**Hand-over after the visit to the survey contractor**

The customer maps farms, quarries and road works from clearings and field tracks with no runway. They want a battery-powered fixed-wing VTOL mapping drone: it takes off and lands vertically and flies its survey lines on a wing. We expect to build 100 a year.

What it must do:
- Carry 1.2 kg of payload at the camera's place and survey at 17 m/s. With the camera alone it must survey for 50 minutes.
- Draw about 800 W in hover with the camera on board.
- Keep a lift reserve for gusts: level thrust at least 1.5 times the weight with full payload.
- Weigh no more than 7.5 kg with full payload, and span no more than 2.1 m.
- Travel in an estate car with no piece longer than 1.2 m, and go together in the field with one hand tool.
- Touch down at 1 m/s with full payload on flat ground, with no damage and no blade touching the ground.
- Work from 0 to 40 °C, in dew and on wet grass. They do not fly in rain.
- Keep flight control and steering powered if a motor drive shorts. The motors need an arming control and a remote stop.

What it must take:
- Their six-cell packs: 22.2 V, 12 Ah, 180 A, 190 x 72 x 61 mm, 1.54 kg, with a QS8 plug.
- Their camera: body 110 x 63 x 36 mm, lens 60 mm across and 30 mm long, 300 g, looking straight down through a clear opening of 68 mm. They reach its card between flights.
- A dual-frequency RTK/PPK receiver, whose antenna needs open sky.

Our shop and its regular suppliers cover machining, sheet work, casting, plastics and foam moulding, printing, woodwork, composites, welding, finishing and electronics.

**Design reasoning**

**What flight and landing ask for**

I aim for 5.5 kg with battery and camera, so 6.7 kg or 66 N with full payload. Three cases size the structure: full lift thrust, a 3 g turn on the wing, and a touchdown at 1 m/s. Positions are x from the centre plane, y aft from the nose and z up from the ground, in mm.

**Lifting and cruising with separate rotors**

1. *Fixed lift rotors and one pusher.* Tilting rotors would save a motor, but put a loaded hinge and its drive in the path of every landing. A tail-sitter would stand on its tail in gusts. Fixed rotors cost drag in cruise, which I accept.

2. *Six lift rotors: a coaxial pair at each front corner and one at each rear corner.* The aircraft balances near y 433, with rotor axes at y 140 and 875. The front corners therefore carry 60% of the weight, 20 N each when loaded. A single rotor gives about 25 N at its limit, only 1.25 times that. Equal arms would put the rear rotors at y 726, where their 356 mm blades would sweep over the wing.

3. *A three-blade pusher of 280 mm.* Its tips pass 40 above the ground and about 15 from the rear lift blades. A 330 mm propeller would leave 15 to the ground and cut into the rear rotors' circles.

4. *Direct-drive motors.*
   - A loaded rear rotor hovers on 14 N and about 0.28 N m; the motor gives 0.3 N m rated and 0.5 N m peak. Each front rotor carries about 10 N.
   - For the pusher, 180 W at the 84 rev/s that a 203 mm pitch needs for 17 m/s is at most 0.34 N m, against 0.35 rated.
   - Both margins are under a tenth and rest on estimates, and the 180 W is for the camera alone. Motor temperatures must be measured with full payload at 40 °C; motors that overheat must be replaced by larger ones.

**A wing that also carries the booms**

5. *Span 1,880, chord 265 at the root and 205 at the tip, about 0.44 m².* At 17 m/s the lift coefficient is 0.69, or 0.84 loaded.

6. *Moulded bead foam with two carbon spars.* Laminated skins would take hours of handwork per wing. A flat underside lets one core form all bays and grooves, and a flat 3 mm sheet closes them. In a loaded 3 g turn each side lifts 99 N at about x 400. At the pod's side plate that is 34 N m, or 200 MPa in the 16 x 14 main spar alone, less than half of what carbon tube bears.

7. *Booms of 28 x 26 carbon tube at x 305.* This keeps the front blades over 20 clear of the pod in plan. Both front rotors at their limit, at most 50 N, put 12.7 N m on the boom at its front bush hole, about 43 MPa. The bore also takes the motor leads.

8. *Aluminium joints in the booms.* Each front motor stands on a 3 mm plate, screwed to one tongue ahead of the motor and behind it. The nose cores are anodised because they are bonded in carbon. The rear mounts are also bonded in carbon, but are only painted in the model; they must be anodised under the paint.

9. *A stabilizer of 562 x 170 between two fins.* Its arm of 772 gives a tail volume of 0.71.

**Keeping battery and landing loads out of the foam**

10. *A plywood frame inside a 5 mm foam shell.* Floor, side plates, former and shelf are 3 mm plywood, joined by tabs and glue. The battery lies ahead of the skid, so the side plates run forward as gussets to y 180 and hold the floor there.

11. *One spring skid and two tail legs.* Rigid legs under the booms would send every landing through the wing. The skid is a tapered leaf of 3 mm 7075-T6 with 20 N/mm. A loaded touchdown at 1 m/s brings 3.4 J. The tail legs take a small share, and about 3 J in the skid means 350 N and 17 of stroke. At the mount's edge, 175 N x 98 mm on a width of 38 is 300 MPa, below the yield of about 470. The printed mount passes through the belly with clearance and leads the load to the side plates.

**Coming apart for the car**

12. *Wings slide on their spars into cross tubes with 0.2 play.* The main spar enters 10 ahead of the rear one, so only one is aimed at a time. The wing plug mates on the way in; its socket floats by 0.5, so the spars carry the wing and not the contacts. A thumb screw locks each wing. The tail slides into the booms under two M3 screws. These and the two saddle screws take the same hex key.

**Steering**

13. *Five equal servos, each beside its surface.* With a hinge-moment coefficient of 0.3 at 17 m/s, an aileron needs 0.05 N m, the elevator 0.06 and a rudder about 0.01. The servo gives 0.3 N m rated. Arm and horn are both 16 long. Surfaces turn on 3 mm carbon rods in reamed nylon lugs.

**Power that fails in parts**

14. *Separate fuses.* Hover takes 36 A. All motors at their peak take 167 A, within the pack's 180 A. Each wing has an 80 A fuse and the pusher 40 A. With these alone, one shorted lift controller would stop all three on its side, so each has a 30 A fuse of its own at its plug, above the 23 A of its peak. With fuses of one kind the melting energy grows about with the square of the rating, so the wing's should bear seven times as much. The three low-voltage supplies branch off ahead of these with fuses of their own, so a shorted motor drive should leave autopilot and servos alive.

15. *Controllers close to their motors and to moving air.* Three lie in each wing on a finned cover, and the cruise controller sits on a finned sink in the belly. The harness runs outside the side plates, so the camera lifts out freely. No cable crosses a control surface's hinge.

**Making 100 a year**

- Bead foam, moulded: pod shells, wings, tail and control surfaces. Pockets must open along the draw, or need slides.
- Laser-cut sheet: plywood frame, foam skins and strips, servo covers, motor and hub plates, cross mount, and the skid, which is then rolled. Frame parts locate by tabs.
- Nylon powder printing: pylons, tail roots, ribs, hard points, trays and the skid mount. Their hollow shapes need no tool, but need a way out for powder.
- Turned or milled aluminium: nose cores, rear mounts, bushes, collars and pitot sleeve.
- Sawn heat sink profile: controller covers and cruise sink.
- Moulded nylon: hinge lugs, at 1,300 a year.
- Routed dense foam: camera cradle.
- Etched and varnished: power board.
- Stainless steel: pushrods bent from wire, pitot tube sawn.
- Bought: carbon tubes, motors, propellers, controllers, servos, autopilot, receivers, plugs, fuses and fasteners.

**Order of assembly**

1. Glue and screw the skid mount under the floor, then glue the rest of the plywood frame on, with the cross tubes in the spar jig.
2. Glue cruise frame and plywood frame into the belly; add skid, cruise controller and sink, pitot group and deck.
3. Add firewall, pusher motor and cowl, then the boards from above.
4. Build each boom with its motors and each wing with its spars; bolt them together, plug in the leads and fuses, and close the controller cover.
5. Slide the wings in, lock them, strap in the camera and screw the saddle on.
6. Plug in the tail's leads, slide it home and screw it fast.
7. Fit the battery, test without propellers and unplug it, as a motor that starts would drive its blades into the fitter's hands. Then fit the propellers. Plug the battery in again only to fly, and close the hatch.

For service, the saddle lifts off with the wings on and uncovers camera, boards and thumb screws.

**Check against the brief**

- Payload 1.2 kg: spars, booms and skid are sized for it; the plywood frame and the printed skid mount still have to be worked out, and flight with it is to be tested.
- Cruise 17 m/s for 50 minutes: to be tested. At an estimated 180 W, plus two minutes of hover, it takes 177 of 266 Wh.
- Hover 800 W: to be tested.
- Thrust 1.5 times weight: to be tested. The rear rotors are estimated at 25/14 = 1.8.
- Mass 7.5 kg: to be tested. I expect 6.7 to 6.9 kg if the foam comes out at 0.04 g/cm³, so the first mouldings are weighed.
- Span 2.1 m: met, 1.88 m.
- Pieces within 1.2 m: met. The wing with its boom is 1.02 m long with the front blades turned across.
- One hand tool: met. One hex key turns the two tail and two saddle screws; the wings lock by thumb screws.
- Touchdown at 1 m/s: to be tested. At least 23 should remain under the pusher.
- 0 to 40 °C: to be tested, above all the wing controllers in a long hover.
- Dew and wet grass: to be tested. Seals keep spray off the hatch sill, but inlets and camera window stay open.
- Control after a motor drive short: to be tested. The supplies have their own fuses, but the pack's voltage dips until the drive's fuse blows.
- Arming control and remote stop: fitted, to be tested.
- Battery, camera and antenna: met. The battery is drawn in place at 190 x 72 x 61 with a QS8 socket, the camera has its 68 opening, its card is reached under the saddle, and the antenna sits on top of the pod.
- Yearly volume: the processes suit it; not costed.

Weak spots I don't accept:
- A blown wing fuse stops all three lift motors on that side. On the wing the aircraft can still glide; in hover it is lost. Each lift controller's own fuse should blow before the wing's, but a short in the wing's feed still blows the wing's. Before release the order in which they blow must be tested on the bench with a shorted lift controller, and hover with the camera alone and any one rotor stopped must be tested on a tether. With full payload a lost rear rotor still brings the aircraft down, as the other would need 28 N and has 25, so everyone must stay well clear of a hover. Both cases stay open until each lift motor has its own fused feed from the power board, and larger rear motors and controllers give well over 28 N per rotor.

Weak spots I accept:
- The upper front blades pass the wing at about 11.
- Above about 1.4 m/s the skid bends for good.
- The control surfaces have about 0.5° of free play.

design.py (build123d, millimetres) builds the pieces and their assembly, and ends with product, the parts list, where each made piece names the folder of its shop programs. Its other words: bodies: what moves as one, the first standing still; joins: how the copies of a body hold; joints: a tree, each at 0 in the pose drawn; loops: pins that close a linkage; cables: drawn only; order: each copy with the way it comes from, and how far; show: about six seconds of the product at work; carries: the load of its use; yearly: how many are made in a year; spec: the ratings, loads, sizes and flows of such a product; drives: what moves each axis; tools: tool points with their payload; balances: it walks, flies, swims or balances. Part 1 of 4:

FILE: design.py
"""Fixed-wing VTOL mapping drone: a foam pod and wing, two booms with six lift rotors, a pusher and a twin-fin tail.

x runs to the port wing, y aft from the nose, z up from the ground.
"""

import math
from bisect import bisect
from functools import cache
from itertools import accumulate

from build123d import *


# ---------------------------------------------------------------- layout
SPAN = 1880
BOOM_X, BOOM_Z = 305, 161
FRONT_Y, REAR_Y = 140, 875  # lift rotor axes
PUSHER_Z = 180
WING_Z = 185  # the wing's flat underside
SIDES = (1, -1)  # port, starboard
FIT, BOND, PLAY = 0.1, 0.2, 0.3  # play on the diameter of seats in foam, in metal or carbon, and in printed or laser-cut pieces
GRIP = 0.4  # interference of pushed-on rubber
PLY = 3
M3_CLEAR, M4_CLEAR, TEE_D = 3.4, 4.5, 4.2

# ---------------------------------------------------------------- pod: EPO bead foam of 0.04 g/cm3, like wings and tail
POD = [  # y, half width, bottom, top
    (2, 10, 119, 139), (10, 21, 111, 147), (30, 39, 100, 163), (60, 55, 88, 180), (110, 71, 77, 197), (180, 84, 68, 211), (260, 91, 64, 220),
    (340, 93, 63, 226), (420, 93, 63, 229), (500, 90, 64, 230), (580, 84, 68, 228), (660, 73, 78, 224), (700, 66, 86, 222)]
PARTING_Z, FULLNESS, POD_WALL = 132, 2.4, 5
NOSE_Y, TAIL_Y = POD[0][0], POD[-1][0]
COWL = [(TAIL_Y + 0.3, *POD[-1][1:], PARTING_Z), (725, 61, 95, 220, 142), (745, 54, 111, 217, 158), (756, 44, 130, 213, 170), (762, 30, 150, 208, 179)]
COWL_WALL, COWL_OUTLET = 1, 44
COWL_SCREWS = [(s * 38, 148) for s in SIDES]
PANEL_LINES, PANEL_LINE_W, SIDE_VENT = (115, 303), 1.2, (3, 16)
THUMB_Y, THUMB_D, THUMB_Z, THUMB_TILT = 81, 22, 188.4, 10
HATCH_FRONT, HATCH_REAR, HATCH_GAP = 60, 290, 1
SILL_Y, SILL_Z, SILL_SLOPE, SILL_RUN, SILL_T = 85, 170, 4, 160, 6
SILL = Location((0, SILL_Y, SILL_Z), (SILL_SLOPE, 0, 0))
MOUTH = [(39, 88), (54, 200), (54, 276)]  # half width and y of the battery opening
SCOOP_Y, SCOOP_Z, SCOOP_W = 24, 159, 24
SCOOP_THROAT = 48  # from here the inlet opens down into the pod, ahead of the latch
CHIN_INLET, CHIN_Y = (26, 26), 41
GUIDE, GUIDE_H, GUIDE_TAPER, HATCH_GUIDES, BELLY_GUIDES = (6.5, 24), 6, 8, (120, 215), (110, 660)  # moulded lugs that locate hatch and deck
LATCH_W, LATCH_LIP, LATCH_BAR = 18, -29, 2
LATCH_BACK = [(-14, 7.5), (0, 15.5), (12, 15.5)]  # the face that is bonded in the hatch, in the sill's frame
LATCH_ROOT, LATCH_ROOT_T, LATCH_T, LATCH_FILLET, BARB = 0.9, 2.1, 1.4, 0.8, 2  # the arm tapers from its root
PUSH_W, PUSH_T, PUSH_Z, PUSH_TRAVEL, STRIKER_EDGE, STRIKER_W = 8, 2.2, -4.5, 1.6, 4.4, 56
SEAL_W, SEAL_T, MAGNET_D, MAGNET_T = 3, 1.5, 10, 3  # the closed hatch squeezes its seals by a third
MAGNETS = [(s * 65, 232, 180.8) for s in SIDES]
SADDLE_FRONT, SADDLE_REAR, SADDLE_Z, SADDLE_R, SEAM = 324, 655, 166, 15, 0.6
CHEEK, CHEEK_Z, CHEEK_LEAN = (356, 517), WING_Z + 12, 2  # the deck rises to the spars here, so that the saddle lifts off with the wings on; that puts a short seam under the fillet
FAIRING = [  # x, and how far the root fillet stands out ahead of, behind, above and below the wing's section
    (25, 6, 40, 3, 14), (45, 6, 38, 5, 14), (62, 6, 31, 4.5, 14), (74, 6, 20, 3, 13), (82, 4.5, 11, 2, 10), (88, 2.8, 6, 1.2, 5.5), (94, 1.2, 2.4, 0.5, 2), (99.5, 0, 0, 0, 0)]
SWITCH_AT, SWITCH_D = (0, 306, 223), 7
SADDLE_SCREWS, KEY_HOLE = (350, 596), 3
CUP_Z, CUP_H, CUP_FLOOR, CUP_BORE, CUP_FLANGE, CUP_WALL = 208, 10, 3, 6.4, 22, 1.2
PILLAR_FOOT, PILLAR, PILLAR_PEG = (22, 2), (14, 9), 8
GNSS_Y, GNSS_Z, GNSS_D, GNSS_CAP_H, GNSS_PANEL_W, GNSS_PANEL_Y = 630, 214, 36, 14, 46, 586
WHIP_AT, WHIP_D = (45, 600), 5
PITOT_Z, PITOT_TIP, PITOT_END, PITOT_D, PITOT_BORE = 127.5, -130, 30, 4, 2
SLEEVE_FRONT, SLEEVE_REAR, SLEEVE_D, SLEEVE_BORE, SLEEVE_TIP, STATIC_Y = -66, -6, 12, 8, 8, -40
SLEEVE_NOSE = [(3.5, 0), (4.5, 1), (4.5, 4), (SLEEVE_D / 2, 6)]  # radius, and distance back from the front face
BUSH_W, BUSH_H, STATIC_X, STATIC_D = 17, 9, 6, 1
SENSOR_Y, SENSOR_Z = 72, 118

# ---------------------------------------------------------------- inside the pod
FLOOR_Z = 96
DECK_Z = FLOOR_Z + PLY
FLOOR = [(34, 99), (46, 132), (68, 190), (68, 520), (63, 560)]
WELL = [(24, 92), (41, 135), (41, 200), (54, 300), (54, 520), (48, 566)]
PLATE_X = 60  # inner face of the side plates
PLATE_TABS, TAB = (200, 350, 440, 510), 20
GUSSET_TOE, GUSSET_WINDOW = 180, [(215, 109), (305, 109), (305, 145)]  # each side plate runs forward past the battery's middle and carries the floor
FORMER_Y, FORMER_SHOULDER, FORMER_TAB_Z, FORMER_TENON, FORMER_EYE_Z = 329, 160, 135, 14, 191
SHELF_Z, SHELF_FRONT, SHELF_REAR, SHELF_TABS, PRONG = 145, 514, 640, (535, 580), (21, 30)
FIREWALL_T, ARCH = 4, (52, 81)
BRIDGE_W, BRIDGE, BRIDGE_Z = 30, (296, 360), CUP_Z - FIREWALL_T
BATTERY, BATTERY_Y, BATTERY_STRAPS = (72, 190, 61), 193, (150, 235)
STRAP_W, CAMERA_STRAP_W, STRAP_T = 20, 15, 1.2
QS8, QS8_Z, QS8_Y, QS8_L, QS8_PLUG_L, QS8_FLANGE, QS8_SCREWS = (26, 13), 170, FORMER_Y - 6, 26, 20, 5, 37  # the battery's connector
CAMERA, CAMERA_Y, LENS_D, LENS_L, WINDOW_D = (110, 63, 36), 461, 62, 30, 68
CRADLE, CRADLE_FLOOR, CRADLE_R, FINGER_NOTCH, CAMERA_STRAP_X, CAMERA_EYES = (118, 79, 30), 4, 4, 40, 44, 54
BOARD, BOARD_Y, BOARD_HOLES, BOARD_HOLE_D, BOARD_R, SPACER_H = (104, 72, 1.6), 372, (94, 58), 3.2, 3, 8
STUD_L, STANDOFF_HOLE = 8, 6.5
BOARD_Z = DECK_Z + SPACER_H
BOARD_PADS = {"battery": (0, -23.5), "port": (-36, -19.5), "starboard": (36, -19.5), "pusher": (36, 22), "autopilot": (-25, 31.5), "camera": (1, 31.5), "servos": (14, 30)}
XT90, XT60, BOARD_SOCKET_H, BOARD_PLUG_H = (22, 11), (16, 8), 14, 10
HEAVY = {"battery": (13, 5), "port": (11, 5), "starboard": (11, 5), "pusher": (-7.2, 4.5)}  # from the minus to the plus hole, and their diameter: for 8 AWG leads, XT90 and XT60 pins
BOARD_SOCKETS = {"port": XT90, "starboard": XT90, "pusher": XT60}
GUARD_H, GUARD_T, GUARD_EDGE, REGULATOR, REGULATOR_Y = 12, 1, 27, (34, 22, 9), 366
CARRIER, CARRIER_Y, CARRIER_HOLES = (92, 70, 1.6), 552, (84, 62)
AUTOPILOT, AUTOPILOT_Y, AUTOPILOT_HOLES = (38, 38, 22), -6, (26, 26)
CARRIER_Z = SHELF_Z + PLY + SPACER_H
CRUISE_ESC, CRUISE_ESC_Y, MR60, MR60_L, MR60_Y = (28, 62, 11), 548, (18, 8), 10, 26
CRUISE_BAY, CRUISE_BAY_Z, CRUISE_SCREWS, CRUISE_FINS, CRUISE_BAR, CRUISE_LIP, CRUISE_LAND_Z = (44, 66), 66, (37, 34), 4, (40, 3.2), 2.5, 74
CRUISE_SCREW_PLACES = [(s * CRUISE_SCREWS[0] / 2, t * CRUISE_SCREWS[1] / 2) for s in SIDES for t in SIDES]
FLOOR_NOTCH = (68, 508)  # over the cruise controller

# ---------------------------------------------------------------- landing gear
# The leaf has 20 N/mm: a touchdown at 1 m/s with the payload, 3 J, takes 350 N and 17 of its 55 of stroke; it springs back from 6 J, 1.4 m/s.
SKID_Y, SKID_TOP, SKID_T, SKID_W, SKID_LAND, SKID_SCREWS = FORMER_Y + PLY / 2, 61, 3, (48, 38, 11), 9, 30  # wide at the land, at the tower's edge and at the toes
SKID_R, SKID_SLOPE, TOE_R, TOE_RISE, TOE_L, TOE_CHAMFER = 100, 48, 24, 12, 4, 3  # inside radii and angles of the bow and of the upturned toes
SKID_RUN = (SKID_TOP - SKID_T - (SKID_R + SKID_T + TOE_R) * (1 - math.cos(math.radians(SKID_SLOPE)))) / math.sin(math.radians(SKID_SLOPE))
TOWER, TOWER_WALL, TOWER_POST, TOWER_R = (40, 44), 1.4, 7, 3.5
STRUT_D, STRUT_Z, TIE, MOUNT_SCREW_X, MOUNT_BOSS, MOUNT_PEG = 6.8, 72, (5, 4.5), 55, (9, 7), 6
MOUNT_POSTS = [(s * (TOWER[0] - TOWER_POST) / 2, t * (TOWER[1] - TOWER_POST) / 2) for t in (-1, 1) for s in SIDES]  # the front two end in pegs
MOUNT_SCREWS = [(math.copysign(MOUNT_SCREW_X, x), y) for x, y in MOUNT_POSTS]
LEDGE_GAPS = [*((SKID_Y + y - MOUNT_BOSS[0] / 2 - 2, SKID_Y + y + MOUNT_BOSS[0] / 2 + 2) for _, y in MOUNT_POSTS[::2]), (CAMERA_Y - 40, CAMERA_Y + 40)]  # in the belly, at the trusses and beside the camera

# ---------------------------------------------------------------- wing
ROOT_X, PANEL_X, RIB_T = 100, 880, 3
ROOT_CHORD, TIP_CHORD, TRAILING_Y = 265, 205, 597
EDGE = 3.4  # trailing edges are as thick as foam needs to fill
UPPER = [(100, 0), (90, 2.4), (80, 4.6), (70, 6.7), (60, 8.5), (50, 9.9), (40, 10.9), (30, 11.3), (20, 11), (13, 10.1), (8, 8.8), (4, 7), (1.2, 4.8), (0, 2.8)]  # per cent of chord
LOWER = [(1.2, 1.2), (3.4, 0.35), (6.4, 0)]  # flat from here aft
WINGLET = [  # x, leading edge, rise, thickness factor, thickness of the trailing edge, trailing edge
    (PANEL_X, TRAILING_Y - TIP_CHORD, 0, 1, EDGE, TRAILING_Y), (896, 398, 2, 0.95, 3.6, 596), (912, 413, 9, 0.85, 4.2, 592), (926, 437, 19, 0.72, 4.6, 586), (935, 466, 27, 0.6, 4.6, 581),
    (SPAN / 2, 500, 32, 0.45, 4.6, 577)]
SPARS = [(415, 12.5, 16, 600), (505, 10.5, 10, 850)]  # y, height over the underside, diameter, outer end
SPAR_WALL, SPAR_ROOTS, SPAR_TIP, CROSS_TUBE_X = 1, (6, 16), 5, 70  # the main spar finds its tube first
STRIP_X, STRIP_T = 318, (2, 3)  # outboard of the boom each spar lies in a foam web, and a strip is squeezed between it and the skin
WING_SEAM_X, WING_SEAM_DEPTH, DISH_Y, DISH_D, DISH_DEPTH, DISH_HOLE = 325, 0.6, 400, 14, 0.8, (3, 2)
SKIN_T, ROOF_T, SKIN_FRONT, SKIN_END, SKIN_REAR, DRAFT = 3, 3.8, 6.5, 864, (566, 517), 1.5  # the skin's front in per cent of chord
BAYS = [  # from x, to x, from y, to y
    (110, 184, 300, 560), (190, 292, 300, 560), (336, 470, 300, 403.5), (476, 600, 300, 403.5), (318, 456, 426.5, 496.5), (462, 600, 426.5, 496.5), (318, 424, 513.5, 560),
    (606, 664, 300, 452), (670, 760, 300, 496.5), (766, 858, 300, 496.5)]
LOCK_Y, LOCK_Z, LOCK_D = 368, 12, 11
PLUG_Y, PLUG_Z, PLUG, PLUG_SLEEVE = 461, 13, (30, 11), (33, 14)
SOCKET_TO, PLUG_END, SOCKET_FLANGE, SOCKET_BOOT, SOCKET_FLOAT = 74, 96, (37, 17, 1.5), (26, 6, 4), 0.5
SOCKET_EARS, SOCKET_SCREWS, SHOULDER = (52, 8, 7), 44, (4, 4)  # for ISO 7379 shoulder screws, 4 x 4 with M3
RIB_WINDOWS = [(350, 13, 14, 12), (390, 14.5, 24, 19), (434, 15, 14, 20), (489, 12.5, 14, 15), (528, 8.5, 26, 9)]  # y, z, length, height
ESC, ESC_X, ESC_Y, ESC_PITCH, ESC_BAY, ESC_SCREWS = (42, 17, 9), 236, PLUG_Y - 1.5, 18, (92, 70), (84, 63)
SINK_T, SINK_FINS, SINK_FIN, SINK_PITCH, THERMAL_PAD_T = 1.2, 10, (1, 11), 8, 1
ESC_Z = SINK_T + THERMAL_PAD_T - 0.2  # the cover squeezes the pad
CUSHION, CUSHION_SQUEEZE = (18, 50, 4), 1.3  # presses three controllers on their pad with 90 N, 40 kPa
CRUISE_CUSHION = (CUSHION[0], CRUISE_BAR[0], CUSHION[2])
ESC_BAR_Z, ESC_BAR_T, FRAME_WALL, FRAME_H, PILOT_D = ESC_Z + ESC[2] + CUSHION[2] - CUSHION_SQUEEZE, (3.3, 7.8), 1.5, 6.5, 1.7
ESC_SCREW_PLACES = [(k * ESC_SCREWS[0] / 2, t * ESC_SCREWS[1] / 2) for k in (1, 0, -1) for t in SIDES]
XT30, MR30, BOOM_PLUG, SMALL_PLUG_L, BOOM_SOCKET_L = (15, 6), (13, 6), (9, 6), 8, 14
LIFT_FUSE, LIFT_FUSE_Y = (10.9, 3.8, 8.7), -3.5  # behind each lift controller's plug, on its plus side
BOOM_PLUG_X, BOOM_PLUG_Y, BOOM_PLUG_Z = ESC_X + CUSHION[0] / 2 + 0.5 + BOOM_SOCKET_L, PLUG_Y + (ESC_BAY[1] - BOOM_PLUG[1]) / 2 - FRAME_WALL, 10
HARD_POINT_W, HARD_POINT_WEB, PYLON_BOLTS, WIRE_HOLE, NUT_FLOOR = 24, 12, (394, 524), 18, 4
M4_WASHER = (9, 4.3, 0.8)
COVER_T = 1

# ---------------------------------------------------------------- control surfaces and their drives
HINGE_UP, NOSE_R, HINGE_GAP, HINGE_D = 7, 13, 0.6, 3  # the axis lies HINGE_UP inside the face that the servo is set in
LUG_T, LUG_FOOT, LUG_DOWN, LUG_UP, LUG_BORE = 2, 15, 4.5, 2.5, 3.05
LINK_L, ARM_R, ARM_X, ARM_T, LINK_D, LINK_BEND, LINK_LEG = 68, 16, 19, 2, 2, 3, 6
LINK_X = ARM_X + ARM_T / 2 + 0.2 + LINK_BEND
BALL_D, BALL_SHANK, BALL_THREAD, STUD_SHANK, LINK_PLAY = 4.8, 15, 8, 5.5, 0.04
STUD_SEAT = ARM_X + ARM_T / 2 - LINK_X
SERVO, SERVO_OFFSET, TRAY, TRAY_SCREWS = (28, 24, 12), 6, (56, 27), (49, 20)
SERVO_LUG, SERVO_LUG_AT, SERVO_PLUG, SERVO_PLUG_L = (5.6, 2), (17.2, -7.5), (8, 4), 7
TRAY_Y = -LINK_L - SERVO_OFFSET
# span from and to, hinge y and z, lugs, servo x, side of the servo's arm
TAIL_T = 17
AILERON = dict(x=(440, 850), y=548, z=HINGE_UP, lugs=(470, 690, 820), servo=635, arm=1)
ELEVATOR = dict(x=(-272, 272), y=1288, z=HINGE_UP - TAIL_T / 2, lugs=(-245, 0, 245), servo=232, arm=-1)
RUDDER = dict(x=(-158, -32), y=1300, z=HINGE_UP - TAIL_T / 2, lugs=(-140, -48), servo=-56, arm=-1)

# ---------------------------------------------------------------- booms: roll-wrapped carbon tube
BOOM_D, BOOM_WALL = 28, 1
SPIGOT_D, SPIGOT_L, SPIGOT_BORE, PIN_D, PIN_IN, LEAD_IN = BOOM_D - 2 * BOOM_WALL - BOND, 26, 23.4, 2.5, 14, 0.5
MOTOR_SEAT, MOTOR_PCD, MOTOR_PLATE_T, MOTOR_PLATE_BORE, SHAFT_CLEAR = 8, 25, 3, 16, 10
MOTOR_SCREWS = [(s * MOTOR_PCD / math.sqrt(8), t * MOTOR_PCD / math.sqrt(8)) for s in SIDES for t in SIDES]
MOTOR_PLATE = [(7, -35), (13.5, -12), (13.5, 12), (12, 27), (11.2, 41.5)]  # half width and y
PLATE_SCREWS, NOSE_SCREW, SCREW_WELL = [(8, 31.5), (-8, 37.5)], (2.5, -30), (6.2, 0.8)
COUNTERSINK, SUNK_HEAD = 6.9, 2.24 * 3  # the head of ISO 10642 M3 lies just under the face
SINKING = (COUNTERSINK - SUNK_HEAD) / 2
TONGUE_Y, TONGUE_D, TONGUE_TIP, TONGUE_CONE_Y, FLATS_END, TONGUE_WINDOW, WINDOW_R = -35, 25.4, 18, -22, 42, (20, 50), 5
NOSE_JOINT, NOSE_COLLAR, CORE_BORE, CORE_BORE_END, CORE_STEP, LEAD_SLOT, LEAD_SLOT_R = 58, 1.5, 21, 45, 3, 10, 3
NOSE_FAIRING = [(-43, 2.5, 2.5), (-41, 8, 6.5), (-36, 13, 9.8), (-26, 17, 11.5), (-10, 19.5, 12), (8, 19.5, 12.8), (26, 16.5, 14), (42, 14.4, 14), (NOSE_JOINT - NOSE_COLLAR, 14, 14)]  # y, half width, height
SCALLOP_R, SHELL = 26.5, 1.1
REAR_HALF, REAR_SWELL, REAR_FLAT, REAR_POCKET, REAR_POCKET_R, REAR_BORE, REAR_BORE_END = 36, 34, 26, (25, 40), 4.5, 24, 19
PYLON = [(0, 326, 600, 27), (8, 338, 594, 27), (14, 351, 584, 23), (19, 354, 582, 24), (24, 351, 588, 30), (30, 349, 592, 33)]  # height over the boom's axis, front, rear, width
PYLON_SLEEVE = (318, 604)
BOLT_SEAT, BOLT_WAY, GROMMET_D, GROMMET_Y = 11, 10, 16, [PLUG_Y + s * 12 for s in SIDES]
BUSH_FLANGE, BUSH_D, BUSH_BORE, BUSH_SQUEEZE = 5, 6.4, 4.3, 0.2
BUSH_L = WING_Z - BOOM_Z + NUT_FLOOR - BOLT_SEAT - BUSH_SQUEEZE
PHASE_D, PHASE_PITCH, PHASE_Z, PHASE_NOTCH = 2.6, 2.7, 11, 9  # 16 AWG
TAIL_JOINT, COLLAR_D, COLLAR_L, COLLAR_EDGE, TAIL_SPIGOT = 1117, 30, 14, 0.3, 36
TAIL_SPIGOT_Y, TAIL_SPIGOT_BORE, TAIL_PLUG, TAIL_PLUG_L, TAIL_FLANGE_T, TAIL_SOCKET_L = TAIL_JOINT - TAIL_SPIGOT, 23, (14, 8), 8, 2, 14
TAIL_SPIGOT_R = (SPIGOT_D - BOND) / 2
BOOM_FROM, BOOM_TO, TAIL_TUBE_FROM = FRONT_Y + NOSE_JOINT, REAR_Y - REAR_HALF, REAR_Y + REAR_HALF

# ---------------------------------------------------------------- tail
FIN = [(22, 1163, 1346, TAIL_T), (60, 1180, 1344, TAIL_T), (120, 1205, 1341, TAIL_T), (162, 1223, 1338, 14), (182, 1238, 1337, 11), (192, 1264, 1336, 8), (197, 1302, 1335, 5)]  # height over the boom's axis, front, rear, thickness
VENTRAL = [(-88, 1287, 1342, 9), (-76, 1258, 1346, 10), (-54, 1222, 1349, 12), (-22, 1178, 1350, 15), (-10, 1156, 1350, 18), (2, 1142, 1350, 20), (13, 1153, 1348, 18.5), FIN[0]]
STAB_FRONT, STAB_REAR, STAB_STUB = 1162, 1332, 24
STAB_X = BOOM_X - STAB_STUB
STAB_ROOT = [(-STAB_STUB, STAB_FRONT, STAB_REAR, TAIL_T), (-17, 1159, 1333, 18), (-10, 1151, 1334, 20.5), (-1, 1138, 1335, 24)]
TAIL_WALL = 0.85
TAIL_CONE = [(1212, BOOM_D / 2), (1282, 11.5), (1344, 4.5)]  # y, radius
STAB_SPAR_Y, STAB_SPAR_D, STAB_SKIN, FIN_SPAR_Y, FIN_SPAR_D, FIN_SPAR, FIN_STRIP_T = 1240, 8, (1200, 1255), 1256, 6, (-10, 118), 5
LEG_Y, LEG_D, LEG_TOP, FOOT_T = 1315, 4, -58, 2  # the tail legs and the belly skid keep every blade 40 off the ground

# ---------------------------------------------------------------- motors and propellers
LIFT = dict(d=56, band=(11, 24), cap=34.5, hub=24, stack=(14, 21), tooth=5, shaft=4, bearing=(9, 4), spokes=7)
CRUISE = dict(d=42, band=(9, 40), cap=47, hub=18, stack=(14, 34), tooth=3.4, shaft=5, bearing=(13, 4), spokes=5)
BASE_T, AIR_GAP, MAGNET_WALL, CAN_WALL = 6.5, 0.3, 1.8, 1.2
HUB_T, HUB_PLATE, HUB_SCREWS = 5, (32, 15, 2), 18
UPPER_PROP = (406, 137, 40)  # diameter, pitch, greatest chord: 16 x 5.4 inches, on the upper front motors
LIFT_PROP = (356, 127, 38)  # 14 x 5 inches
PUSHER_PROP = (280, 203, 27)  # 11 x 8 inches, three blades
PLANFORM = [(0.16, 0.6), (0.28, 1), (0.45, 0.92), (0.64, 0.73), (0.82, 0.53), (0.95, 0.38), (1, 0.2)]  # radius and chord, as parts of the greatest
CROSS_PCD, CROSS_HUB_D, CROSS_T, ADAPTER_L, PUSHER_HUB_T = 54, 33, 3, 62, 12
CRUISE_Y = TAIL_Y + FIREWALL_T + CROSS_T

LOW, HIGH = (Align.CENTER, Align.CENTER, Align.MIN), (Align.CENTER, Align.CENTER, Align.MAX)
CUT, KEEP = Mode.SUBTRACT, Mode.INTERSECT
OVER, AFT, FORE = Rot(180, 0, 0), Rot(-90, 0, 0), Rot(90, 0, 0)  # turn z down, aft and forward


# ================================================================ shapes that many pieces share
def block(x, y, z):
    """A box between two x, two y and two z."""
    (x0, x1), (y0, y1), (z0, z1) = map(sorted, (x, y, z))
    return Solid.make_box(x1 - x0, y1 - y0, z1 - z0, Plane((x0, y0, z0)))


def bar(a, b, d):
    """A cylinder from a to b."""
    way = Vector(b) - Vector(a)
    return Solid.make_cylinder(d / 2, way.length, Plane(a, z_dir=way))


def both_sides(half):
    """A plan outline from its port half."""
    return [*half, *((-x, y) for x, y in reversed(half))]


def eased(rows, count):
    """Rows at even steps, on curves that pass through the given ones and never overshoot them."""
    steps = [math.hypot(b[0] - a[0], max(abs(v - u) for u, v in zip(a[1:], b[1:]))) for a, b in zip(rows, rows[1:])]
    rates = [[(v - u) / h for u, v in zip(a, b)] for a, b, h in zip(rows, rows[1:], steps)]
    slopes = [rates[0], *([2 * p * q / (p + q) if p * q > 0 else 0 for p, q in zip(a, b)] for a, b in zip(rates, rates[1:])), rates[-1]]
    out = []
    for i in range(count):
        s, k = i * sum(steps) / (count - 1), 0
        while k < len(steps) - 1 and s > steps[k]:
            s, k = s - steps[k], k + 1
        t, h = s / steps[k], steps[k]
        out.append([(1 + 2 * t) * (1 - t) ** 2 * a + t * (1 - t) ** 2 * h * p + t * t * (3 - 2 * t) * b + t * t * (t - 1) * h * q for a, b, p, q in zip(rows[k], rows[k + 1], slopes[k], slopes[k + 1])])
    return out


def arch(y, half, mid, crown, fullness):
    """Half a superellipse across y, from side to side at height mid."""
    turns = [k * math.pi / 400 for k in range(401)]
    fine = [Vector(half * math.copysign(abs(math.cos(t)) ** (2 / fullness), math.cos(t)), y, mid + (crown - mid) * (math.sin(t) ** (2 / fullness) if 0 < k < 400 else 0)) for k, t in enumerate(turns)]
    run = [0, *accumulate((b - a).length for a, b in zip(fine, fine[1:]))]
    spots = [(bisect(run, s := run[-1] * k / 12) - 1, s) for k in range(1, 12)]
    points = [fine[0], *(fine[i] + (fine[i + 1] - fine[i]) * ((s - run[i]) / (run[i + 1] - run[i])) for i, s in spots), fine[-1]]
    ways = [Vector(0, 0, math.copysign(run[-1] / 12, way * (crown - mid))) for way in (1, -1)]
    return Edge.make_spline(points, ways, parameters=list(range(13)), scale=False)


def half_body(rows, mid, fullness, count):
    """A smooth solid along y through rows (y, half width, crown), flat at height mid."""
    return Solid.make_loft([Wire([arch(y, w, mid, z, fullness), Edge.make_line((-w, y, mid), (w, y, mid))]) for y, w, z in eased(rows, count)])


def inset(rows, wall, ways):
    """The rows of the room inside a wall; ways says which way each column moves."""
    near = [(rows[max(k - 1, 0)], rows[min(k + 1, len(rows) - 1)]) for k in range(len(rows))]
    return [(r[0], *(r[i] + way * wall * math.hypot(1, (b[i] - a[i]) / (b[0] - a[0])) for i, way in enumerate(ways, 1))) for r, (a, b) in zip(rows, near)]


def slab_section(at, front, rear, thick, edge=EDGE, upright=False):
    """A tail section across x (or across z): an elliptic nose, a flat band, a taper to the trailing edge."""
    spot = (lambda y, w: Vector(w, y, at)) if upright else (lambda y, w: Vector(at, y, w))
    aft, half, chord = spot(1, 0) - spot(0, 0), thick / 2, rear - front
    shoulder, hip = front + 0.22 * chord, front + 0.55 * chord
    turns = [math.radians(a) for a in (90, 60, 30, 0, -30, -60, -90)]
    nose = Edge.make_spline([spot(shoulder - 0.22 * chord * math.cos(t), half * math.sin(t)) for t in turns], [-aft, aft], parameters=list(range(7)))
    flats = [Edge.make_line(spot(shoulder, s * half), spot(hip, s * half)) for s in SIDES]
    tapers = [Edge.make_bezier(spot(hip, s * half), spot(hip + 0.1 * chord, s * half), spot(rear, s * edge / 2)) for s in SIDES]
    return Wire([nose, flats[1], tapers[1], Edge.make_line(spot(rear, -edge / 2), spot(rear, edge / 2)), tapers[0], flats[0]])


def groove(x, y, z, d):
    """A round-bottomed groove along x for a tube of diameter d at (y, z), open downward."""
    with BuildPart() as tool:
        with BuildSketch(Plane.YZ.offset(min(x))):
            with Locations((y, z - 15)):
                SlotCenterToCenter(30, d + FIT, rotation=90)
        extrude(amount=max(x) - min(x))
    return tool.part


def tube(d, bore, length):
    with BuildPart() as piece:
        with BuildSketch():
            Circle(d / 2)
            if bore:
                Circle(bore / 2, mode=CUT)
        extrude(amount=length)
    return piece.part


def sink_section(width, count):
    """The outline (x, z) of a stock heat sink profile, fins down."""
    a, t, h = width / 2, SINK_FIN[0] / 2, -SINK_FIN[1]
    fins = [(x + dx, z) for k in range(count) for x in [(k - (count - 1) / 2) * SINK_PITCH] for dx, z in ((-t, 0), (-t, h), (t, h), (t, 0))]
    return [(-a, 0), *fins, (a, 0), (a, SINK_T), (-a, SINK_T)]


def heat_sink(size, count, screws):
    """A finned cover; its fins run along y, with the airstream."""
    with BuildPart() as sink:
        with BuildSketch(Plane.XZ):
            Polygon(*sink_section(size[0], count), align=None)
        extrude(amount=size[1] / 2, both=True)
        with Locations(*screws):
            Cylinder(1.2, 4 * SINK_T, mode=CUT)
    return sink.part


def mirrored(shape):
    with BuildPart() as piece:
        add(shape)
        mirror(about=Plane.YZ, mode=Mode.REPLACE)
    return piece.part


# ================================================================ pod
@cache
def pod_skin(side):
    """The pod's outer body above (1) or below (-1) its parting."""
    return half_body([(y, w, top if side > 0 else bottom) for y, w, bottom, top in POD], PARTING_Z, FULLNESS, 40)


@cache
def pod_room(side, wall=POD_WALL):
    rows = inset(POD, wall, (-1, 1, -1))[1:]
    rows[-1] = (TAIL_Y - wall, *rows[-1][1:])
    return half_body([(y, w, top if side > 0 else bottom) for y, w, bottom, top in rows], PARTING_Z - side, FULLNESS, 36)


def guide_places(rows, stations):
    """Where guide lugs stand, just inside a wall whose plan is given as rows (half width, y)."""
    places = []
    for y in stations:
        (x0, y0), (x1, y1) = [row for row in rows if row[1] < y][-1], next(row for row in rows if row[1] > y)
        x = next((w for w, at in rows if at == y), x0 + (x1 - x0) * (y - y0) / (y1 - y0))
        lean = math.atan2(x1 - x0, y1 - y0)
        places += [Location((s * (x - (GUIDE[0] / 2 + PLAY) / math.cos(lean)), y), -s * math.degrees(lean)) for s in SIDES]
    return places


def guides(places, plane, way):
    """Tapered lugs that stand on a plane, up (1) or down (-1)."""
    with BuildPart() as lugs:
        with BuildSketch(plane):
            with Locations(*places):
                Rectangle(*GUIDE)
        extrude(amount=way * GUIDE_H, taper=GUIDE_TAPER)
    return lugs.part


def guide_pads(places):
    """The columns of foam that carry the guide lugs."""
    with BuildPart() as pads:
        with BuildSketch():
            with Locations(*places):
                Rectangle(GUIDE[0] + 4, GUIDE[1] + 4)
        extrude(amount=300)
    return pads.part


def belly_guide_places():
    return guide_places([(w, y) for y, w, *_ in inset(POD, POD_WALL, (-1, 1, -1))], BELLY_GUIDES)


def belly_guides():
    return guides(belly_guide_places(), Plane.XY.offset(PARTING_Z), 1)


def hatch_guides():
    return guides([Pos(0, -SILL_Y) * at for at in guide_places(MOUTH, HATCH_GUIDES)], Plane.XY.offset(HATCH_GAP), -1).moved(SILL)


@cache
def belly_room():
    """What the core forms in the belly: ledges for the floor, a pad for the airspeed sensor, a stop for the battery, a land for the cruise frame, a seat for the nose bush, and a vent in each side."""
    with BuildPart() as ledges:
        add(block((-100, 100), (WELL[0][1] + 1, WELL[-1][1] - 1), (0, FLOOR_Z)))
        with BuildSketch():
            Polygon(*both_sides(WELL), align=None)
        extrude(amount=FLOOR_Z, mode=CUT)
        add([block((-100, 100), gap, (0, FLOOR_Z)) for gap in LEDGE_GAPS], mode=CUT)
    with BuildPart() as room:
        add(pod_room(-1))
        add(ledges.part, mode=CUT)
        add(guide_pads(belly_guide_places()), mode=CUT)
        add(block((-14, 14), (SENSOR_Y - 14, SENSOR_Y + 14), (0, SENSOR_Z)), mode=CUT)
        add(block((-28, 28), (SENSOR_Y + 12, BATTERY_Y - BATTERY[1] / 2), (0, SENSOR_Z)), mode=CUT)
        with Locations((0, CRUISE_ESC_Y, 0)):
            Box(CRUISE_BAY[0] + 2 * CRUISE_LIP + 2, CRUISE_BAR[0] + 2, CRUISE_LAND_Z, align=LOW, mode=CUT)
        with BuildSketch(Plane.YZ):
            with Locations((PANEL_LINES[1] + PANEL_LINE_W / 2, PARTING_Z)):
                SlotOverall(2 * SIDE_VENT[1], SIDE_VENT[0], rotation=90)
        extrude(amount=100, both=True)
        with BuildSketch(Plane.XZ.offset(4)):
            with Locations((0, PITOT_Z - BUSH_H / 2 + 10)):
                RectangleRounded(BUSH_W + FIT, 20, BUSH_H / 2)
        extrude(amount=-22)
    return room.part


@cache
def belly_outside():
    with BuildPart() as body:
        add(pod_skin(-1))
        for y in PANEL_LINES:
            add(block((-110, 110), (y, y + PANEL_LINE_W), (0, PARTING_Z + 0.5)) - pod_room(-1, 1), mode=CUT)
        with BuildSketch():
            with Locations((0, CAMERA_Y)):
                Circle(WINDOW_D / 2)
            with Locations((0, SKID_Y)):
                RectangleRounded(TOWER[0] + PLAY, TOWER[1] + PLAY, TOWER_R + PLAY / 2)
            with Locations((0, CRUISE_ESC_Y)):
                Rectangle(CRUISE_BAY[0] + PLAY, CRUISE_BAY[1] + PLAY)
            with Locations(WHIP_AT):
                Circle((WHIP_D + FIT) / 2)
        extrude(amount=FLOOR_Z - 1, mode=CUT)
        with BuildSketch():  # the cooling inlet in the chin
            with Locations((0, CHIN_Y)):
                RectangleRounded(*CHIN_INLET, 4)
        extrude(amount=SENSOR_Z, mode=CUT)
    return body.part


def make_belly():
    with BuildPart() as belly:
        add(belly_outside())
        add(belly_room(), mode=CUT)
        add(belly_guides())
    return belly.part


def sill_z(y):
    return SILL_Z + (y - SILL_Y) * math.tan(math.radians(SILL_SLOPE))


@cache
def hatch_space(gap=0):
    """All that lies above the hatch's seam, less the gap."""
    front, rear, bend = HATCH_FRONT + gap, HATCH_REAR - gap, SILL_Y + SILL_RUN
    with BuildPart() as space:
        with BuildSketch(Plane.YZ):
            with BuildLine():
                sill = Line((SILL_Y, SILL_Z + gap), (bend, sill_z(bend) + gap))
                heel = TangentArc(sill @ 1, (rear, 222), tangent=sill % 1)
                toe = TangentArc(sill @ 0, (front, 180 + gap), tangent=-(sill % 0))
                Polyline(heel @ 1, (rear + 3, 290), (front - 6, 290), toe @ 1)
            make_face()
        extrude(amount=150, both=True)
    return space.part


@cache
def mouth():
    with BuildPart() as opening:
        with BuildSketch(Plane.XY.offset(SILL_Z - 20)) as plan:
            Polygon(*both_sides(MOUTH), align=None)
            fillet(plan.vertices(), 8)
        extrude(amount=100)
    return opening.part


@cache
def saddle_space(gap=0):
    """All that lies above the seam of the wing saddle, less the gap at its ends and round the cheeks."""
    front, rear, top = CHEEK[0] - gap, CHEEK[1] + gap, CHEEK_Z + gap / 2
    with BuildPart() as space:
        with BuildSketch(Plane.YZ) as side:
            Polygon((SADDLE_FRONT + gap, SADDLE_Z), (SADDLE_REAR - gap, SADDLE_Z), (SADDLE_REAR - gap + 3, 290), (SADDLE_FRONT + gap - 3, 290), align=None)
            fillet(side.vertices().group_by(Axis.Y)[0], SADDLE_R)
            Polygon((front, SADDLE_Z), (rear, SADDLE_Z), (rear - CHEEK_LEAN, top), (front + CHEEK_LEAN, top), align=None, mode=CUT)
        extrude(amount=150, both=True)
    return space.part


def magnet_seats(way):
    return [bar((x, y, z + way * MAGNET_T), (x, y, z - way * 5), MAGNET_D + FIT) for x, y, z in MAGNETS]


def fairing_section(x, fore, aft, up, down):
    front, length = TRAILING_Y - ROOT_CHORD - fore, ROOT_CHORD + fore + aft
    top = [(f, h * ROOT_CHORD / 100 + EDGE * f / 100 + up * min(f / 8, 1)) for f, h in UPPER]
    flat = [(f, 0) for f in (20, 35, 50, 65, 80, 90, 100)]
    bottom = [(f, h * ROOT_CHORD / 100 - down * min(f / 8, 1, (104 - f) / 40)) for f, h in LOWER + flat]
    points = [Vector(x, front + f * length / 100, WING_Z + z) for f, z in top + bottom]
    return Wire([Edge.make_spline(points, parameters=spacing(UPPER + LOWER + flat)), Edge.make_line(points[-1], points[0])])


@cache
def upper_body():
    """The pod above its parting, with the wing root fillets."""
    fairing = Solid.make_loft([fairing_section(*row) for row in eased(FAIRING, 12)])
    with BuildPart() as body:
        add(pod_skin(1))
        add([fairing, fairing.mirror(Plane.YZ)])
        with BuildSketch(Plane.YZ):  # ways for the spars, the lock pin and the wing plug
            for y, z, d, _ in SPARS:
                with Locations((y, WING_Z + z)):
                    Circle(d / 2 + PLAY)
            with Locations((LOCK_Y, WING_Z + LOCK_Z)):
                Circle(LOCK_D / 2 + PLAY)
            with Locations((PLUG_Y, WING_Z + PLUG_Z)):
                RectangleRounded(PLUG_SLEEVE[0] + 2 * PLAY, PLUG_SLEEVE[1] + 2 * PLAY, 4 + PLAY)
        holes = extrude(amount=ROOT_X + 5, both=True, mode=Mode.PRIVATE) - block((-PLATE_X, PLATE_X), (0, TAIL_Y), (0, 300))
        add(holes, mode=CUT)
    return body.part


@cache
def upper_room():
    (main_y, main_z, main_d, _), (rear_y, rear_z, rear_d, _) = SPARS
    with BuildPart() as room:
        add(pod_room(1))
        with BuildSketch(Plane.YZ):  # room for the side plates and cross tubes
            Polygon((LOCK_Y - 14, 150), (rear_y + 58, 150), (rear_y + 58, WING_Z), (rear_y + 12, WING_Z + rear_z + rear_d / 2 + 5), (main_y - 8, WING_Z + main_z + main_d / 2 + 6),
                    (LOCK_Y - 14, WING_Z + LOCK_Z + 10), align=None)
        extrude(amount=SOCKET_TO + 1, both=True)
    return room.part


@cache
def deck_room():
    """What the core forms in the deck: the room under the hatch's sill, a pad for the bridge plate, and an arch for air and wires in the rear wall."""
    with BuildPart() as room:
        add(upper_room())
        add(block((-BRIDGE_W / 2, BRIDGE_W / 2), (BRIDGE[0], FORMER_Y), (CUP_Z, 300)), mode=CUT)
        add(SILL * block((-110, 110), (-60, SILL_RUN + 2), (-SILL_T, 80)), mode=CUT)
        with BuildSketch(Plane.XZ.offset(-TAIL_Y - 3)):
            with Locations((0, PARTING_Z)):
                Ellipse(*ARCH)
                with Locations((0, -51)):
                    Rectangle(200, 100, mode=CUT)
        extrude(amount=POD_WALL + 6)
    return room.part


@cache
def deck_outside():
    with BuildPart() as scoop:  # the flush cooling inlet
        with BuildSketch(Plane.XY.offset(SCOOP_Z - 5)):
            Polygon(*both_sides([(2, SCOOP_Y - 2), (5, SCOOP_Y + 16), (SCOOP_W / 2, HATCH_FRONT - 2), (SCOOP_W / 2, MOUTH[0][1] + 4)]), align=None)
        extrude(amount=50)
        with BuildSketch(Plane.YZ):
            Polygon((SCOOP_Y - 6, SCOOP_Z - 1), (SCOOP_Y - 6, 140), (100, 140), (100, SILL_Z - 1), (HATCH_FRONT - 4, SILL_Z - 1), align=None)
        extrude(amount=20, both=True, mode=CUT)
        with BuildSketch(Plane.XY.offset(SILL_Z - 20)):
            Polygon(*both_sides([(SCOOP_W / 2 - 5, SCOOP_THROAT), (SCOOP_W / 2 - 0.5, HATCH_FRONT - 2), (SCOOP_W / 2 - 0.5, MOUTH[0][1] + 4)]), align=None)
        extrude(amount=25)
    with BuildPart() as body:
        add(upper_body())
        add([hatch_space(), saddle_space()], mode=CUT)
        add(block((-110, 110), (CHEEK[0] - 1, CHEEK[1] + 1), (SADDLE_Z - PANEL_LINE_W / 2, SADDLE_Z + PANEL_LINE_W / 2)) - pod_room(1, 1), mode=CUT)
        add(block((-110, 110), (PANEL_LINES[0], PANEL_LINES[0] + PANEL_LINE_W), (PARTING_Z - 0.5, 220)) - pod_room(1, 1), mode=CUT)
        add(mouth() & block((-100, 100), (0, SILL_Y + SILL_RUN + 10), (0, 300)), mode=CUT)
        add([scoop.part, *magnet_seats(-1)], mode=CUT)
        with Locations(SWITCH_AT):
            Cylinder((SWITCH_D + FIT) / 2, 40, mode=CUT)
            Cylinder(SWITCH_D / 2 + 1.2, 10, align=LOW, mode=CUT)
    return body.part


def make_deck():
    with BuildPart() as deck:
        add(deck_outside())
        add(deck_room(), mode=CUT)
    return deck.part


@cache
def hatch_room():
    with BuildPart() as room:
        add(pod_room(1))
        add(mouth(), mode=KEEP)
        add(guide_pads(guide_places(MOUTH, HATCH_GUIDES)), mode=CUT)
        with BuildSketch(Plane(SILL * Plane.YZ.location)):
            Polygon((-23, -5), (LATCH_BACK[-1][0] + 1, -5), (LATCH_BACK[-1][0] + 1, LATCH_BACK[-1][1]), *LATCH_BACK[-2::-1], (-23, LATCH_BACK[0][1]), align=None)
        extrude(amount=(LATCH_W + FIT) / 2, both=True)
        add(magnet_seats(1))
    return room.part


@cache
def hatch_outside():
    with BuildPart() as body:
        add(pod_skin(1))
        with BuildSketch(Plane(Location((0, THUMB_Y, THUMB_Z), (THUMB_TILT, 0, 0)))):  # a dimple for the thumb, over the latch
            Circle(THUMB_D / 2)
        extrude(amount=10, taper=-2 * THUMB_TILT, mode=CUT)
    return body.part


def make_hatch():
    with BuildPart() as hatch:
        add(hatch_outside())
        add(hatch_space(HATCH_GAP), mode=KEEP)
        add(hatch_room(), mode=CUT)
        add(hatch_guides())
    return hatch.part


def make_hatch_latch():
    """A finger lip in the inlet, and a spring arm whose square barb catches under the striker; a push on the tab under the lip, close to the barb, frees it.

    The arm's root stands ahead of the barb, so that a pull on the hatch draws the barb in.
    """
    arm, catch, (lip_z, top) = STRIKER_EDGE + PLAY, -SILL_T - PLY, (LATCH_BACK[k][1] for k in (0, -1))
    back = [(LATCH_LIP, lip_z), *LATCH_BACK]
    with BuildPart() as latch:
        with BuildSketch(Plane.YZ) as side:
            Polygon(*((y, z - LATCH_BAR) for y, z in back), *back[::-1], align=None)
            Polygon((LATCH_ROOT, top - 1), (arm, -1), (arm, catch), (arm - BARB, catch), (arm - BARB, catch - 1), (arm + 0.3, catch - 5),
                    (arm + LATCH_T, catch - 5), (arm + LATCH_T, -1), (LATCH_ROOT + LATCH_ROOT_T, top - 1), align=None)
            fillet([v for v in side.vertices() if abs(v.Y - top + LATCH_BAR) < 0.01 and LATCH_ROOT < v.X < arm], LATCH_FILLET)
        extrude(amount=LATCH_W / 2, both=True)
        with BuildSketch(Plane.YZ):
            Polygon((LATCH_LIP - PUSH_TRAVEL, 2), (arm, PUSH_Z), (arm, PUSH_Z + PUSH_T), (LATCH_LIP - PUSH_TRAVEL, 2 + PUSH_T), align=None)
        extrude(amount=PUSH_W / 2, both=True)
    return latch.part


def make_striker():
    """Bridges the inlet's throat under the sill."""
    with BuildPart() as striker:
        with BuildSketch():
            with Locations((0, STRIKER_EDGE)):
                RectangleRounded(STRIKER_W, 14, 2, align=(Align.CENTER, Align.MAX))
        extrude(amount=PLY)
    return striker.part


def make_hatch_seal():
    """Keeps spray off the sill and the hatch from rattling; the inlet and the camera's window stay open, so the pod is not tight."""
    (x0, y0), (x1, y1) = MOUTH[:2]
    inner = [(x0 + 3, y0 - SILL_Y + 2), (x1 + 3, y1 - SILL_Y), (x1 + 3, y1 - SILL_Y + 22)]
    with BuildPart() as seal:
        with BuildSketch():
            Polygon(*((x + SEAL_W, y) for x, y in inner), *inner[::-1], align=None)
        extrude(amount=SEAL_T / 2, both=True)
    return seal.part


@cache
def saddle_outside():
    with BuildPart() as seam:  # round the antenna's panel
        with BuildSketch(Plane.XY.offset(GNSS_Z)):
            with Locations((0, GNSS_PANEL_Y + 40)):
                RectangleRounded(GNSS_PANEL_W, 80, 5)
                RectangleRounded(GNSS_PANEL_W - 2 * PANEL_LINE_W, 80 - 2 * PANEL_LINE_W, 5 - PANEL_LINE_W, mode=CUT)
        extrude(amount=30)
        add(pod_room(1, 1), mode=CUT)
    with BuildPart() as body:
        add(upper_body())
        add(seam.part, mode=CUT)
        with Locations((0, GNSS_Y, GNSS_Z)):
            Cylinder((GNSS_D + FIT) / 2, 30, align=LOW, mode=CUT)
            Cylinder(5, 20, mode=CUT)
        with Locations(*((0, y, CUP_Z) for y in SADDLE_SCREWS)):
            Cylinder(KEY_HOLE / 2, 30, align=LOW, mode=CUT)
    return body.part


@cache
def saddle_room():
    with BuildPart() as room:
        add(upper_room())
        with Locations((0, GNSS_Y, GNSS_Z - 4)):
            Cylinder(GNSS_D / 2 + 4, 30, align=LOW, mode=CUT)
        with Locations(*((0, y, CUP_Z + CUP_H) for y in SADDLE_SCREWS)):
            Cylinder(CUP_FLANGE / 2 + 2, 30, align=LOW, mode=CUT)
    return room.part


def make_screw_cup():
    """Bonded under the saddle; it keeps its screw, which a key reaches through the small hole in the skin."""
    with BuildPart() as cup:
        Cylinder(CUP_BORE / 2 + CUP_WALL, CUP_H, align=LOW)
        with Locations((0, 0, CUP_H)):
            Cylinder(CUP_FLANGE / 2, CUP_WALL, align=HIGH)
            Cylinder(CUP_BORE / 2, CUP_H - CUP_FLOOR, align=HIGH, mode=CUT)
        Cylinder(M3_CLEAR / 2, CUP_H, align=LOW, mode=CUT)
    return cup.part


def make_saddle_post():
    """Bonded on the shelf; an insert in its top takes the saddle's rear screw."""
    (foot, sole), (base, top), height, peg = PILLAR_FOOT, PILLAR, CUP_Z - SHELF_Z - PLY, PILLAR_PEG - PLAY
    with BuildPart() as post:
        with BuildSketch(Plane.XZ):
            Polygon((2, -PLY), (peg / 2, -PLY), (peg / 2, 0), (foot / 2, 0), (foot / 2, sole), (base / 2, sole), (top / 2, height), (2, height), align=None)
        revolve(axis=Axis.Z)
    return post.part


def make_saddle():
    """The cover of the centre bay, with the wing root fillets; it lifts off over camera, boards and thumb screws."""
    with BuildPart() as saddle:
        add(saddle_outside())
        add(saddle_space(SEAM), mode=KEEP)
        add(saddle_room(), mode=CUT)
    return saddle.part


def cowl_body(rows):
    return Solid.make_loft([Wire([arch(y, w, mid, top, FULLNESS), arch(y, w, mid, bottom, FULLNESS)]) for y, w, bottom, top, mid in eased(rows, 12)])

def make_cowl():
    rows = inset(COWL, COWL_WALL, (-1, 1, -1, 0))
    rows[0], rows[-1] = (rows[0][0] - 0.5, *rows[0][1:]), (rows[-1][0] - COWL_WALL, *rows[-1][1:])
    face = TAIL_Y + FIREWALL_T
    with BuildPart() as room:
        add(cowl_body(rows))
        for x, z in COWL_SCREWS:  # screw lugs on ribs
            add(block((x * 0.85, x * 2), (face, face + 2), (z - 6, z + 6)), mode=CUT)
            add(block((x * 1.15, x * 2), (face, face + 12), (z - 0.7, z + 0.7)), mode=CUT)
    with BuildPart() as cowl:
        add(cowl_body(COWL))
        add(room.part, mode=CUT)
        add(bar((0, COWL[-1][0] - 4, PUSHER_Z), (0, COWL[-1][0] + 4, PUSHER_Z), COWL_OUTLET), mode=CUT)
        for x, z in COWL_SCREWS:  # the driver's holes also let the cooling air out
            add([bar((x, TAIL_Y, z), (x, face + 3, z), M3_CLEAR), bar((x, face + 15, z), (x, face + 70, z), 9)], mode=CUT)
    return cowl.part


def make_antenna_cap():
    with BuildPart() as cap:
        Cylinder(GNSS_D / 2, GNSS_CAP_H, align=LOW)
        fillet(cap.edges().sort_by(Axis.Z)[-1], 1.5)
        Cylinder(GNSS_D / 2 - 1.5, GNSS_CAP_H - 1.2, align=LOW, mode=CUT)
    return cap.part


def make_antenna_plate():
    return tube(GNSS_D, 10, PLY)


def make_nose_bush():
    """Carries the pitot sleeve and leads the static pressure to a hose barb, by a straight way that a wire clears of powder; built along y."""
    back, way = POD[1][0] + 5, Edge.make_line((PITOT_D / 2 + 0.5, SLEEVE_REAR - 11, 0), (STATIC_X, PITOT_END - 4, 0))
    with BuildPart() as bush:
        with BuildSketch():
            with BuildLine():
                blend = ThreePointArc((SLEEVE_D / 2 + 0.3, SLEEVE_REAR), (7.4, -1.5), (BUSH_W / 2 + 1.3, NOSE_Y))
                spigot = (SLEEVE_BORE - PLAY) / 2
                Polyline(blend @ 1, (0, NOSE_Y), (0, SLEEVE_REAR - 10), (spigot - 0.3, SLEEVE_REAR - 10), (spigot, SLEEVE_REAR - 9.7), (spigot, SLEEVE_REAR), blend @ 0)
            make_face()
        revolve(axis=Axis.Y)
        with BuildSketch(Plane.XZ.offset(-NOSE_Y)):
            SlotOverall(BUSH_W, BUSH_H)
        extrude(amount=NOSE_Y - back)
        add(bar(way @ 0.7, way @ 1, PITOT_D))
        add(bar((0, SLEEVE_REAR - 11, 0), (0, back + 1, 0), PITOT_D + PLAY), mode=CUT)
        add([bar(way @ 0, way @ 1 + way % 1, 2), block((0, SLEEVE_BORE), (SLEEVE_REAR - 11, SLEEVE_REAR), (-1.1, 1.1))], mode=CUT)
    return bush.part


def make_pitot_sleeve():
    """Along z from its rear face; four static ports open into the room round the pitot tube."""
    length = SLEEVE_REAR - SLEEVE_FRONT
    with BuildPart() as sleeve:
        with BuildSketch(Plane.XZ):
            Polygon((SLEEVE_BORE / 2, 0), (SLEEVE_D / 2, 0), *((r, length - back) for r, back in SLEEVE_NOSE[::-1]), ((PITOT_D + FIT) / 2, length),
                    ((PITOT_D + FIT) / 2, length - SLEEVE_TIP), (SLEEVE_BORE / 2, length - SLEEVE_TIP), align=None)
        revolve(axis=Axis.Z)
        with Locations((0, 0, SLEEVE_REAR - STATIC_Y)):
            for turn in ((90, 0, 0), (0, 90, 0)):
                Cylinder(STATIC_D / 2, SLEEVE_D + 1, rotation=turn, mode=CUT)
    return sleeve.part


def make_pitot_tube():
    return tube(PITOT_D, PITOT_BORE, PITOT_END - PITOT_TIP)


@cache
def skid_line():
    """The middle of the leaf's port half, as (x, z): the land, the bow, a straight run, the heel and the toe."""
    z = SKID_TOP - SKID_T / 2
    with BuildLine(mode=Mode.PRIVATE):
        land = Line((0, z), (SKID_LAND, z))
        bow = JernArc(land @ 1, land % 1, SKID_R + SKID_T / 2, -SKID_SLOPE)
        run = Line(bow @ 1, bow @ 1 + (bow % 1) * SKID_RUN)
        heel = JernArc(run @ 1, run % 1, TOE_R + SKID_T / 2, SKID_SLOPE + TOE_RISE)
        toe = Line(heel @ 1, heel @ 1 + (heel % 1) * TOE_L)
    return [land, bow, run, heel, toe]


def skid_plan():
    """Half widths (x, y) of the leaf seen from above; it tapers, so that all of it bends alike."""
    *_, heel, toe = skid_line()
    return [(x, w / 2) for x, w in zip((SKID_LAND, TOWER[0] / 2, (heel @ 0).X, (toe @ 1).X + 1), (*SKID_W, SKID_W[-1]))]


def make_skid():
    """A spring leaf across the pod, behind the battery; its upturned toes slide outward as it flattens, and in a hard landing it bends before it breaks."""
    line, half = skid_line(), skid_plan()
    with BuildPart() as skid:
        with BuildSketch(Plane.XZ):
            trace(line, line_width=SKID_T)
            mirror(about=Plane.YZ)
        extrude(amount=SKID_W[0] / 2, both=True)
        with BuildSketch():
            Polygon(*both_sides([*((x, -y) for x, y in half), *half[::-1]]), align=None)
            with GridLocations(0, SKID_SCREWS, 1, 2):
                Circle(M4_CLEAR / 2, mode=CUT)
        extrude(amount=SKID_TOP + 1, mode=KEEP)
        chamfer([e for e in skid.edges() if abs(e.length - SKID_T) < 0.01 and abs(e.center().X) > (line[4] @ 0.9).X], TOE_CHAMFER)
    return skid.part


def make_skid_mount():
    """A hollow tower under the former, which carries the leaf through the belly. Two trusses lead its loads out to the side plates, and two pegs its drag into the floor, so that the foam bears none."""
    height, (boss_d, boss_h) = FLOOR_Z - SKID_TOP, MOUNT_BOSS
    with BuildPart() as mount:
        with BuildSketch(Plane.XY.offset(SKID_TOP)):
            RectangleRounded(*TOWER, TOWER_R)
            Rectangle(TOWER[0] - 2 * TOWER_WALL, TOWER[1] - 2 * TOWER_WALL, mode=CUT)
            with Locations(*MOUNT_POSTS):
                Circle(TOWER_POST / 2)
        extrude(amount=height)
        with BuildSketch(Plane.XY.offset(SKID_TOP)):  # the sole
            RectangleRounded(*TOWER, TOWER_R)
        extrude(amount=TOWER_WALL)
        with BuildSketch(Plane.XY.offset(SKID_TOP)):  # a rib with the bosses of the leaf's inserts
            Rectangle(3, TOWER[1] - TOWER_WALL)
            with GridLocations(0, SKID_SCREWS, 1, 2):
                RectangleRounded(10, TOWER[1] - SKID_SCREWS - TOWER_WALL, 2)
        extrude(amount=STRUT_Z - SKID_TOP)
        for (x, y), (screw, _) in zip(MOUNT_POSTS, MOUNT_SCREWS):
            end = math.copysign(PLATE_X + PLY, x)
            add([bar((x, y, STRUT_Z), (screw, y, FLOOR_Z - TIE[1]), STRUT_D), block((x, screw), (y - TIE[0] / 2, y + TIE[0] / 2), (FLOOR_Z - TIE[1], FLOOR_Z))])
            add([bar((screw, y, FLOOR_Z - boss_h), (screw, y, FLOOR_Z), boss_d), block((screw, end), (y - boss_d / 2, y + boss_d / 2), (FLOOR_Z - boss_h, FLOOR_Z))])
        with Locations(*((x, y, FLOOR_Z) for x, y in MOUNT_POSTS[:2])):
            Cylinder((MOUNT_PEG - PLAY) / 2, PLY - PLAY, align=LOW)
        chamfer(mount.faces().group_by(Axis.Z)[-1].edges(), LEAD_IN)
        with Locations(*((x, y, FLOOR_Z) for x, y in MOUNT_SCREWS)):
            Cylinder(2, boss_h - 1, align=HIGH, mode=CUT)
        with Locations(*((0, s * SKID_SCREWS / 2, SKID_TOP) for s in SIDES)):
            Cylinder(2.5, 10, align=LOW, mode=CUT)
    return mount.part


def make_cruise_frame():
    """Bonded in the belly's opening, on its two lips; the bridge backs the cushion that presses the cruise controller on its heat sink."""
    (w, length), (bridge, thick), under = CRUISE_BAY, CRUISE_BAR, ESC_Z + CRUISE_ESC[2] + CUSHION[2] - CUSHION_SQUEEZE
    with BuildPart() as frame:
        with BuildSketch(Plane.XY.offset(SINK_T)):
            Rectangle(w, length)
            Rectangle(w - 2 * FRAME_WALL, length - 2 * FRAME_WALL, mode=CUT)
        extrude(amount=FRAME_H)
        with BuildSketch(Plane.XY.offset(SINK_T)):
            Rectangle(w, bridge)
            Rectangle(w - 2 * FRAME_WALL, bridge, mode=CUT)
            with GridLocations(*CRUISE_SCREWS, 2, 2):
                RectangleRounded(6, bridge - CRUISE_SCREWS[1], 1)
                Circle(PILOT_D / 2, mode=CUT)
        extrude(amount=under - SINK_T)
        with BuildSketch(Plane.XY.offset(under)):
            Rectangle(w, bridge)
            with GridLocations(*CRUISE_SCREWS, 2, 2):
                Circle(PILOT_D / 2, mode=CUT)
        extrude(amount=thick)
        with BuildSketch(Plane.XY.offset(CRUISE_LAND_Z - CRUISE_BAY_Z)):
            with GridLocations(w + CRUISE_LIP, 0, 2, 1):
                Rectangle(CRUISE_LIP, bridge)
        extrude(amount=FRAME_WALL)
    return frame.part


def make_cruise_sink():
    """Closes the belly under the cruise controller, with its fins in the airstream: about 2 K/W at 17 m/s."""
    return heat_sink(CRUISE_BAY, CRUISE_FINS, CRUISE_SCREW_PLACES)


# ================================================================ plywood frame
def make_floor():
    strap_x, strap_y = (BATTERY[0] + PLY) / 2, (CRADLE[1] + PLY) / 2
    with BuildPart() as floor:
        with BuildSketch() as plan:
            Polygon(*both_sides([*FLOOR, (FLOOR_NOTCH[0] / 2, FLOOR[-1][1]), (FLOOR_NOTCH[0] / 2, FLOOR_NOTCH[1])]), align=None)
            fillet(plan.vertices(), 6)
            with Locations(*((s * (PLATE_X + PLY / 2), y) for s in SIDES for y in PLATE_TABS)):
                Rectangle(PLY + PLAY, TAB + PLAY, mode=CUT)
            with Locations(*((s * strap_x, y) for s in SIDES for y in BATTERY_STRAPS)):
                Rectangle(PLY, STRAP_W + 0.4, mode=CUT)
            with Locations(*((s * CAMERA_STRAP_X, CAMERA_Y + t * strap_y) for s in SIDES for t in SIDES)):
                Rectangle(CAMERA_STRAP_W + 0.4, PLY, mode=CUT)
            for places, d in ((MOUNT_SCREWS, M3_CLEAR), (MOUNT_POSTS[:2], MOUNT_PEG)):
                with Locations(*((x, SKID_Y + y) for x, y in places)):
                    Circle(d / 2, mode=CUT)
            with Locations((0, CAMERA_Y)):
                Circle(WINDOW_D / 2, mode=CUT)
                with GridLocations(WINDOW_D + 24, 0, 2, 1):
                    RectangleRounded(14, 56, 6, mode=CUT)
            with Locations((0, BOARD_Y)):
                with GridLocations(*BOARD_HOLES, 2, 2):
                    Circle(M3_CLEAR / 2, mode=CUT)
            for y, w, length in ((125, 48, 34), (176, 56, 52), (227, 56, 34), (275, 60, 44), (388, 78, 58)):
                with Locations((0, y)):
                    RectangleRounded(w, length, 8, mode=CUT)
        extrude(amount=PLY)
    return floor.part
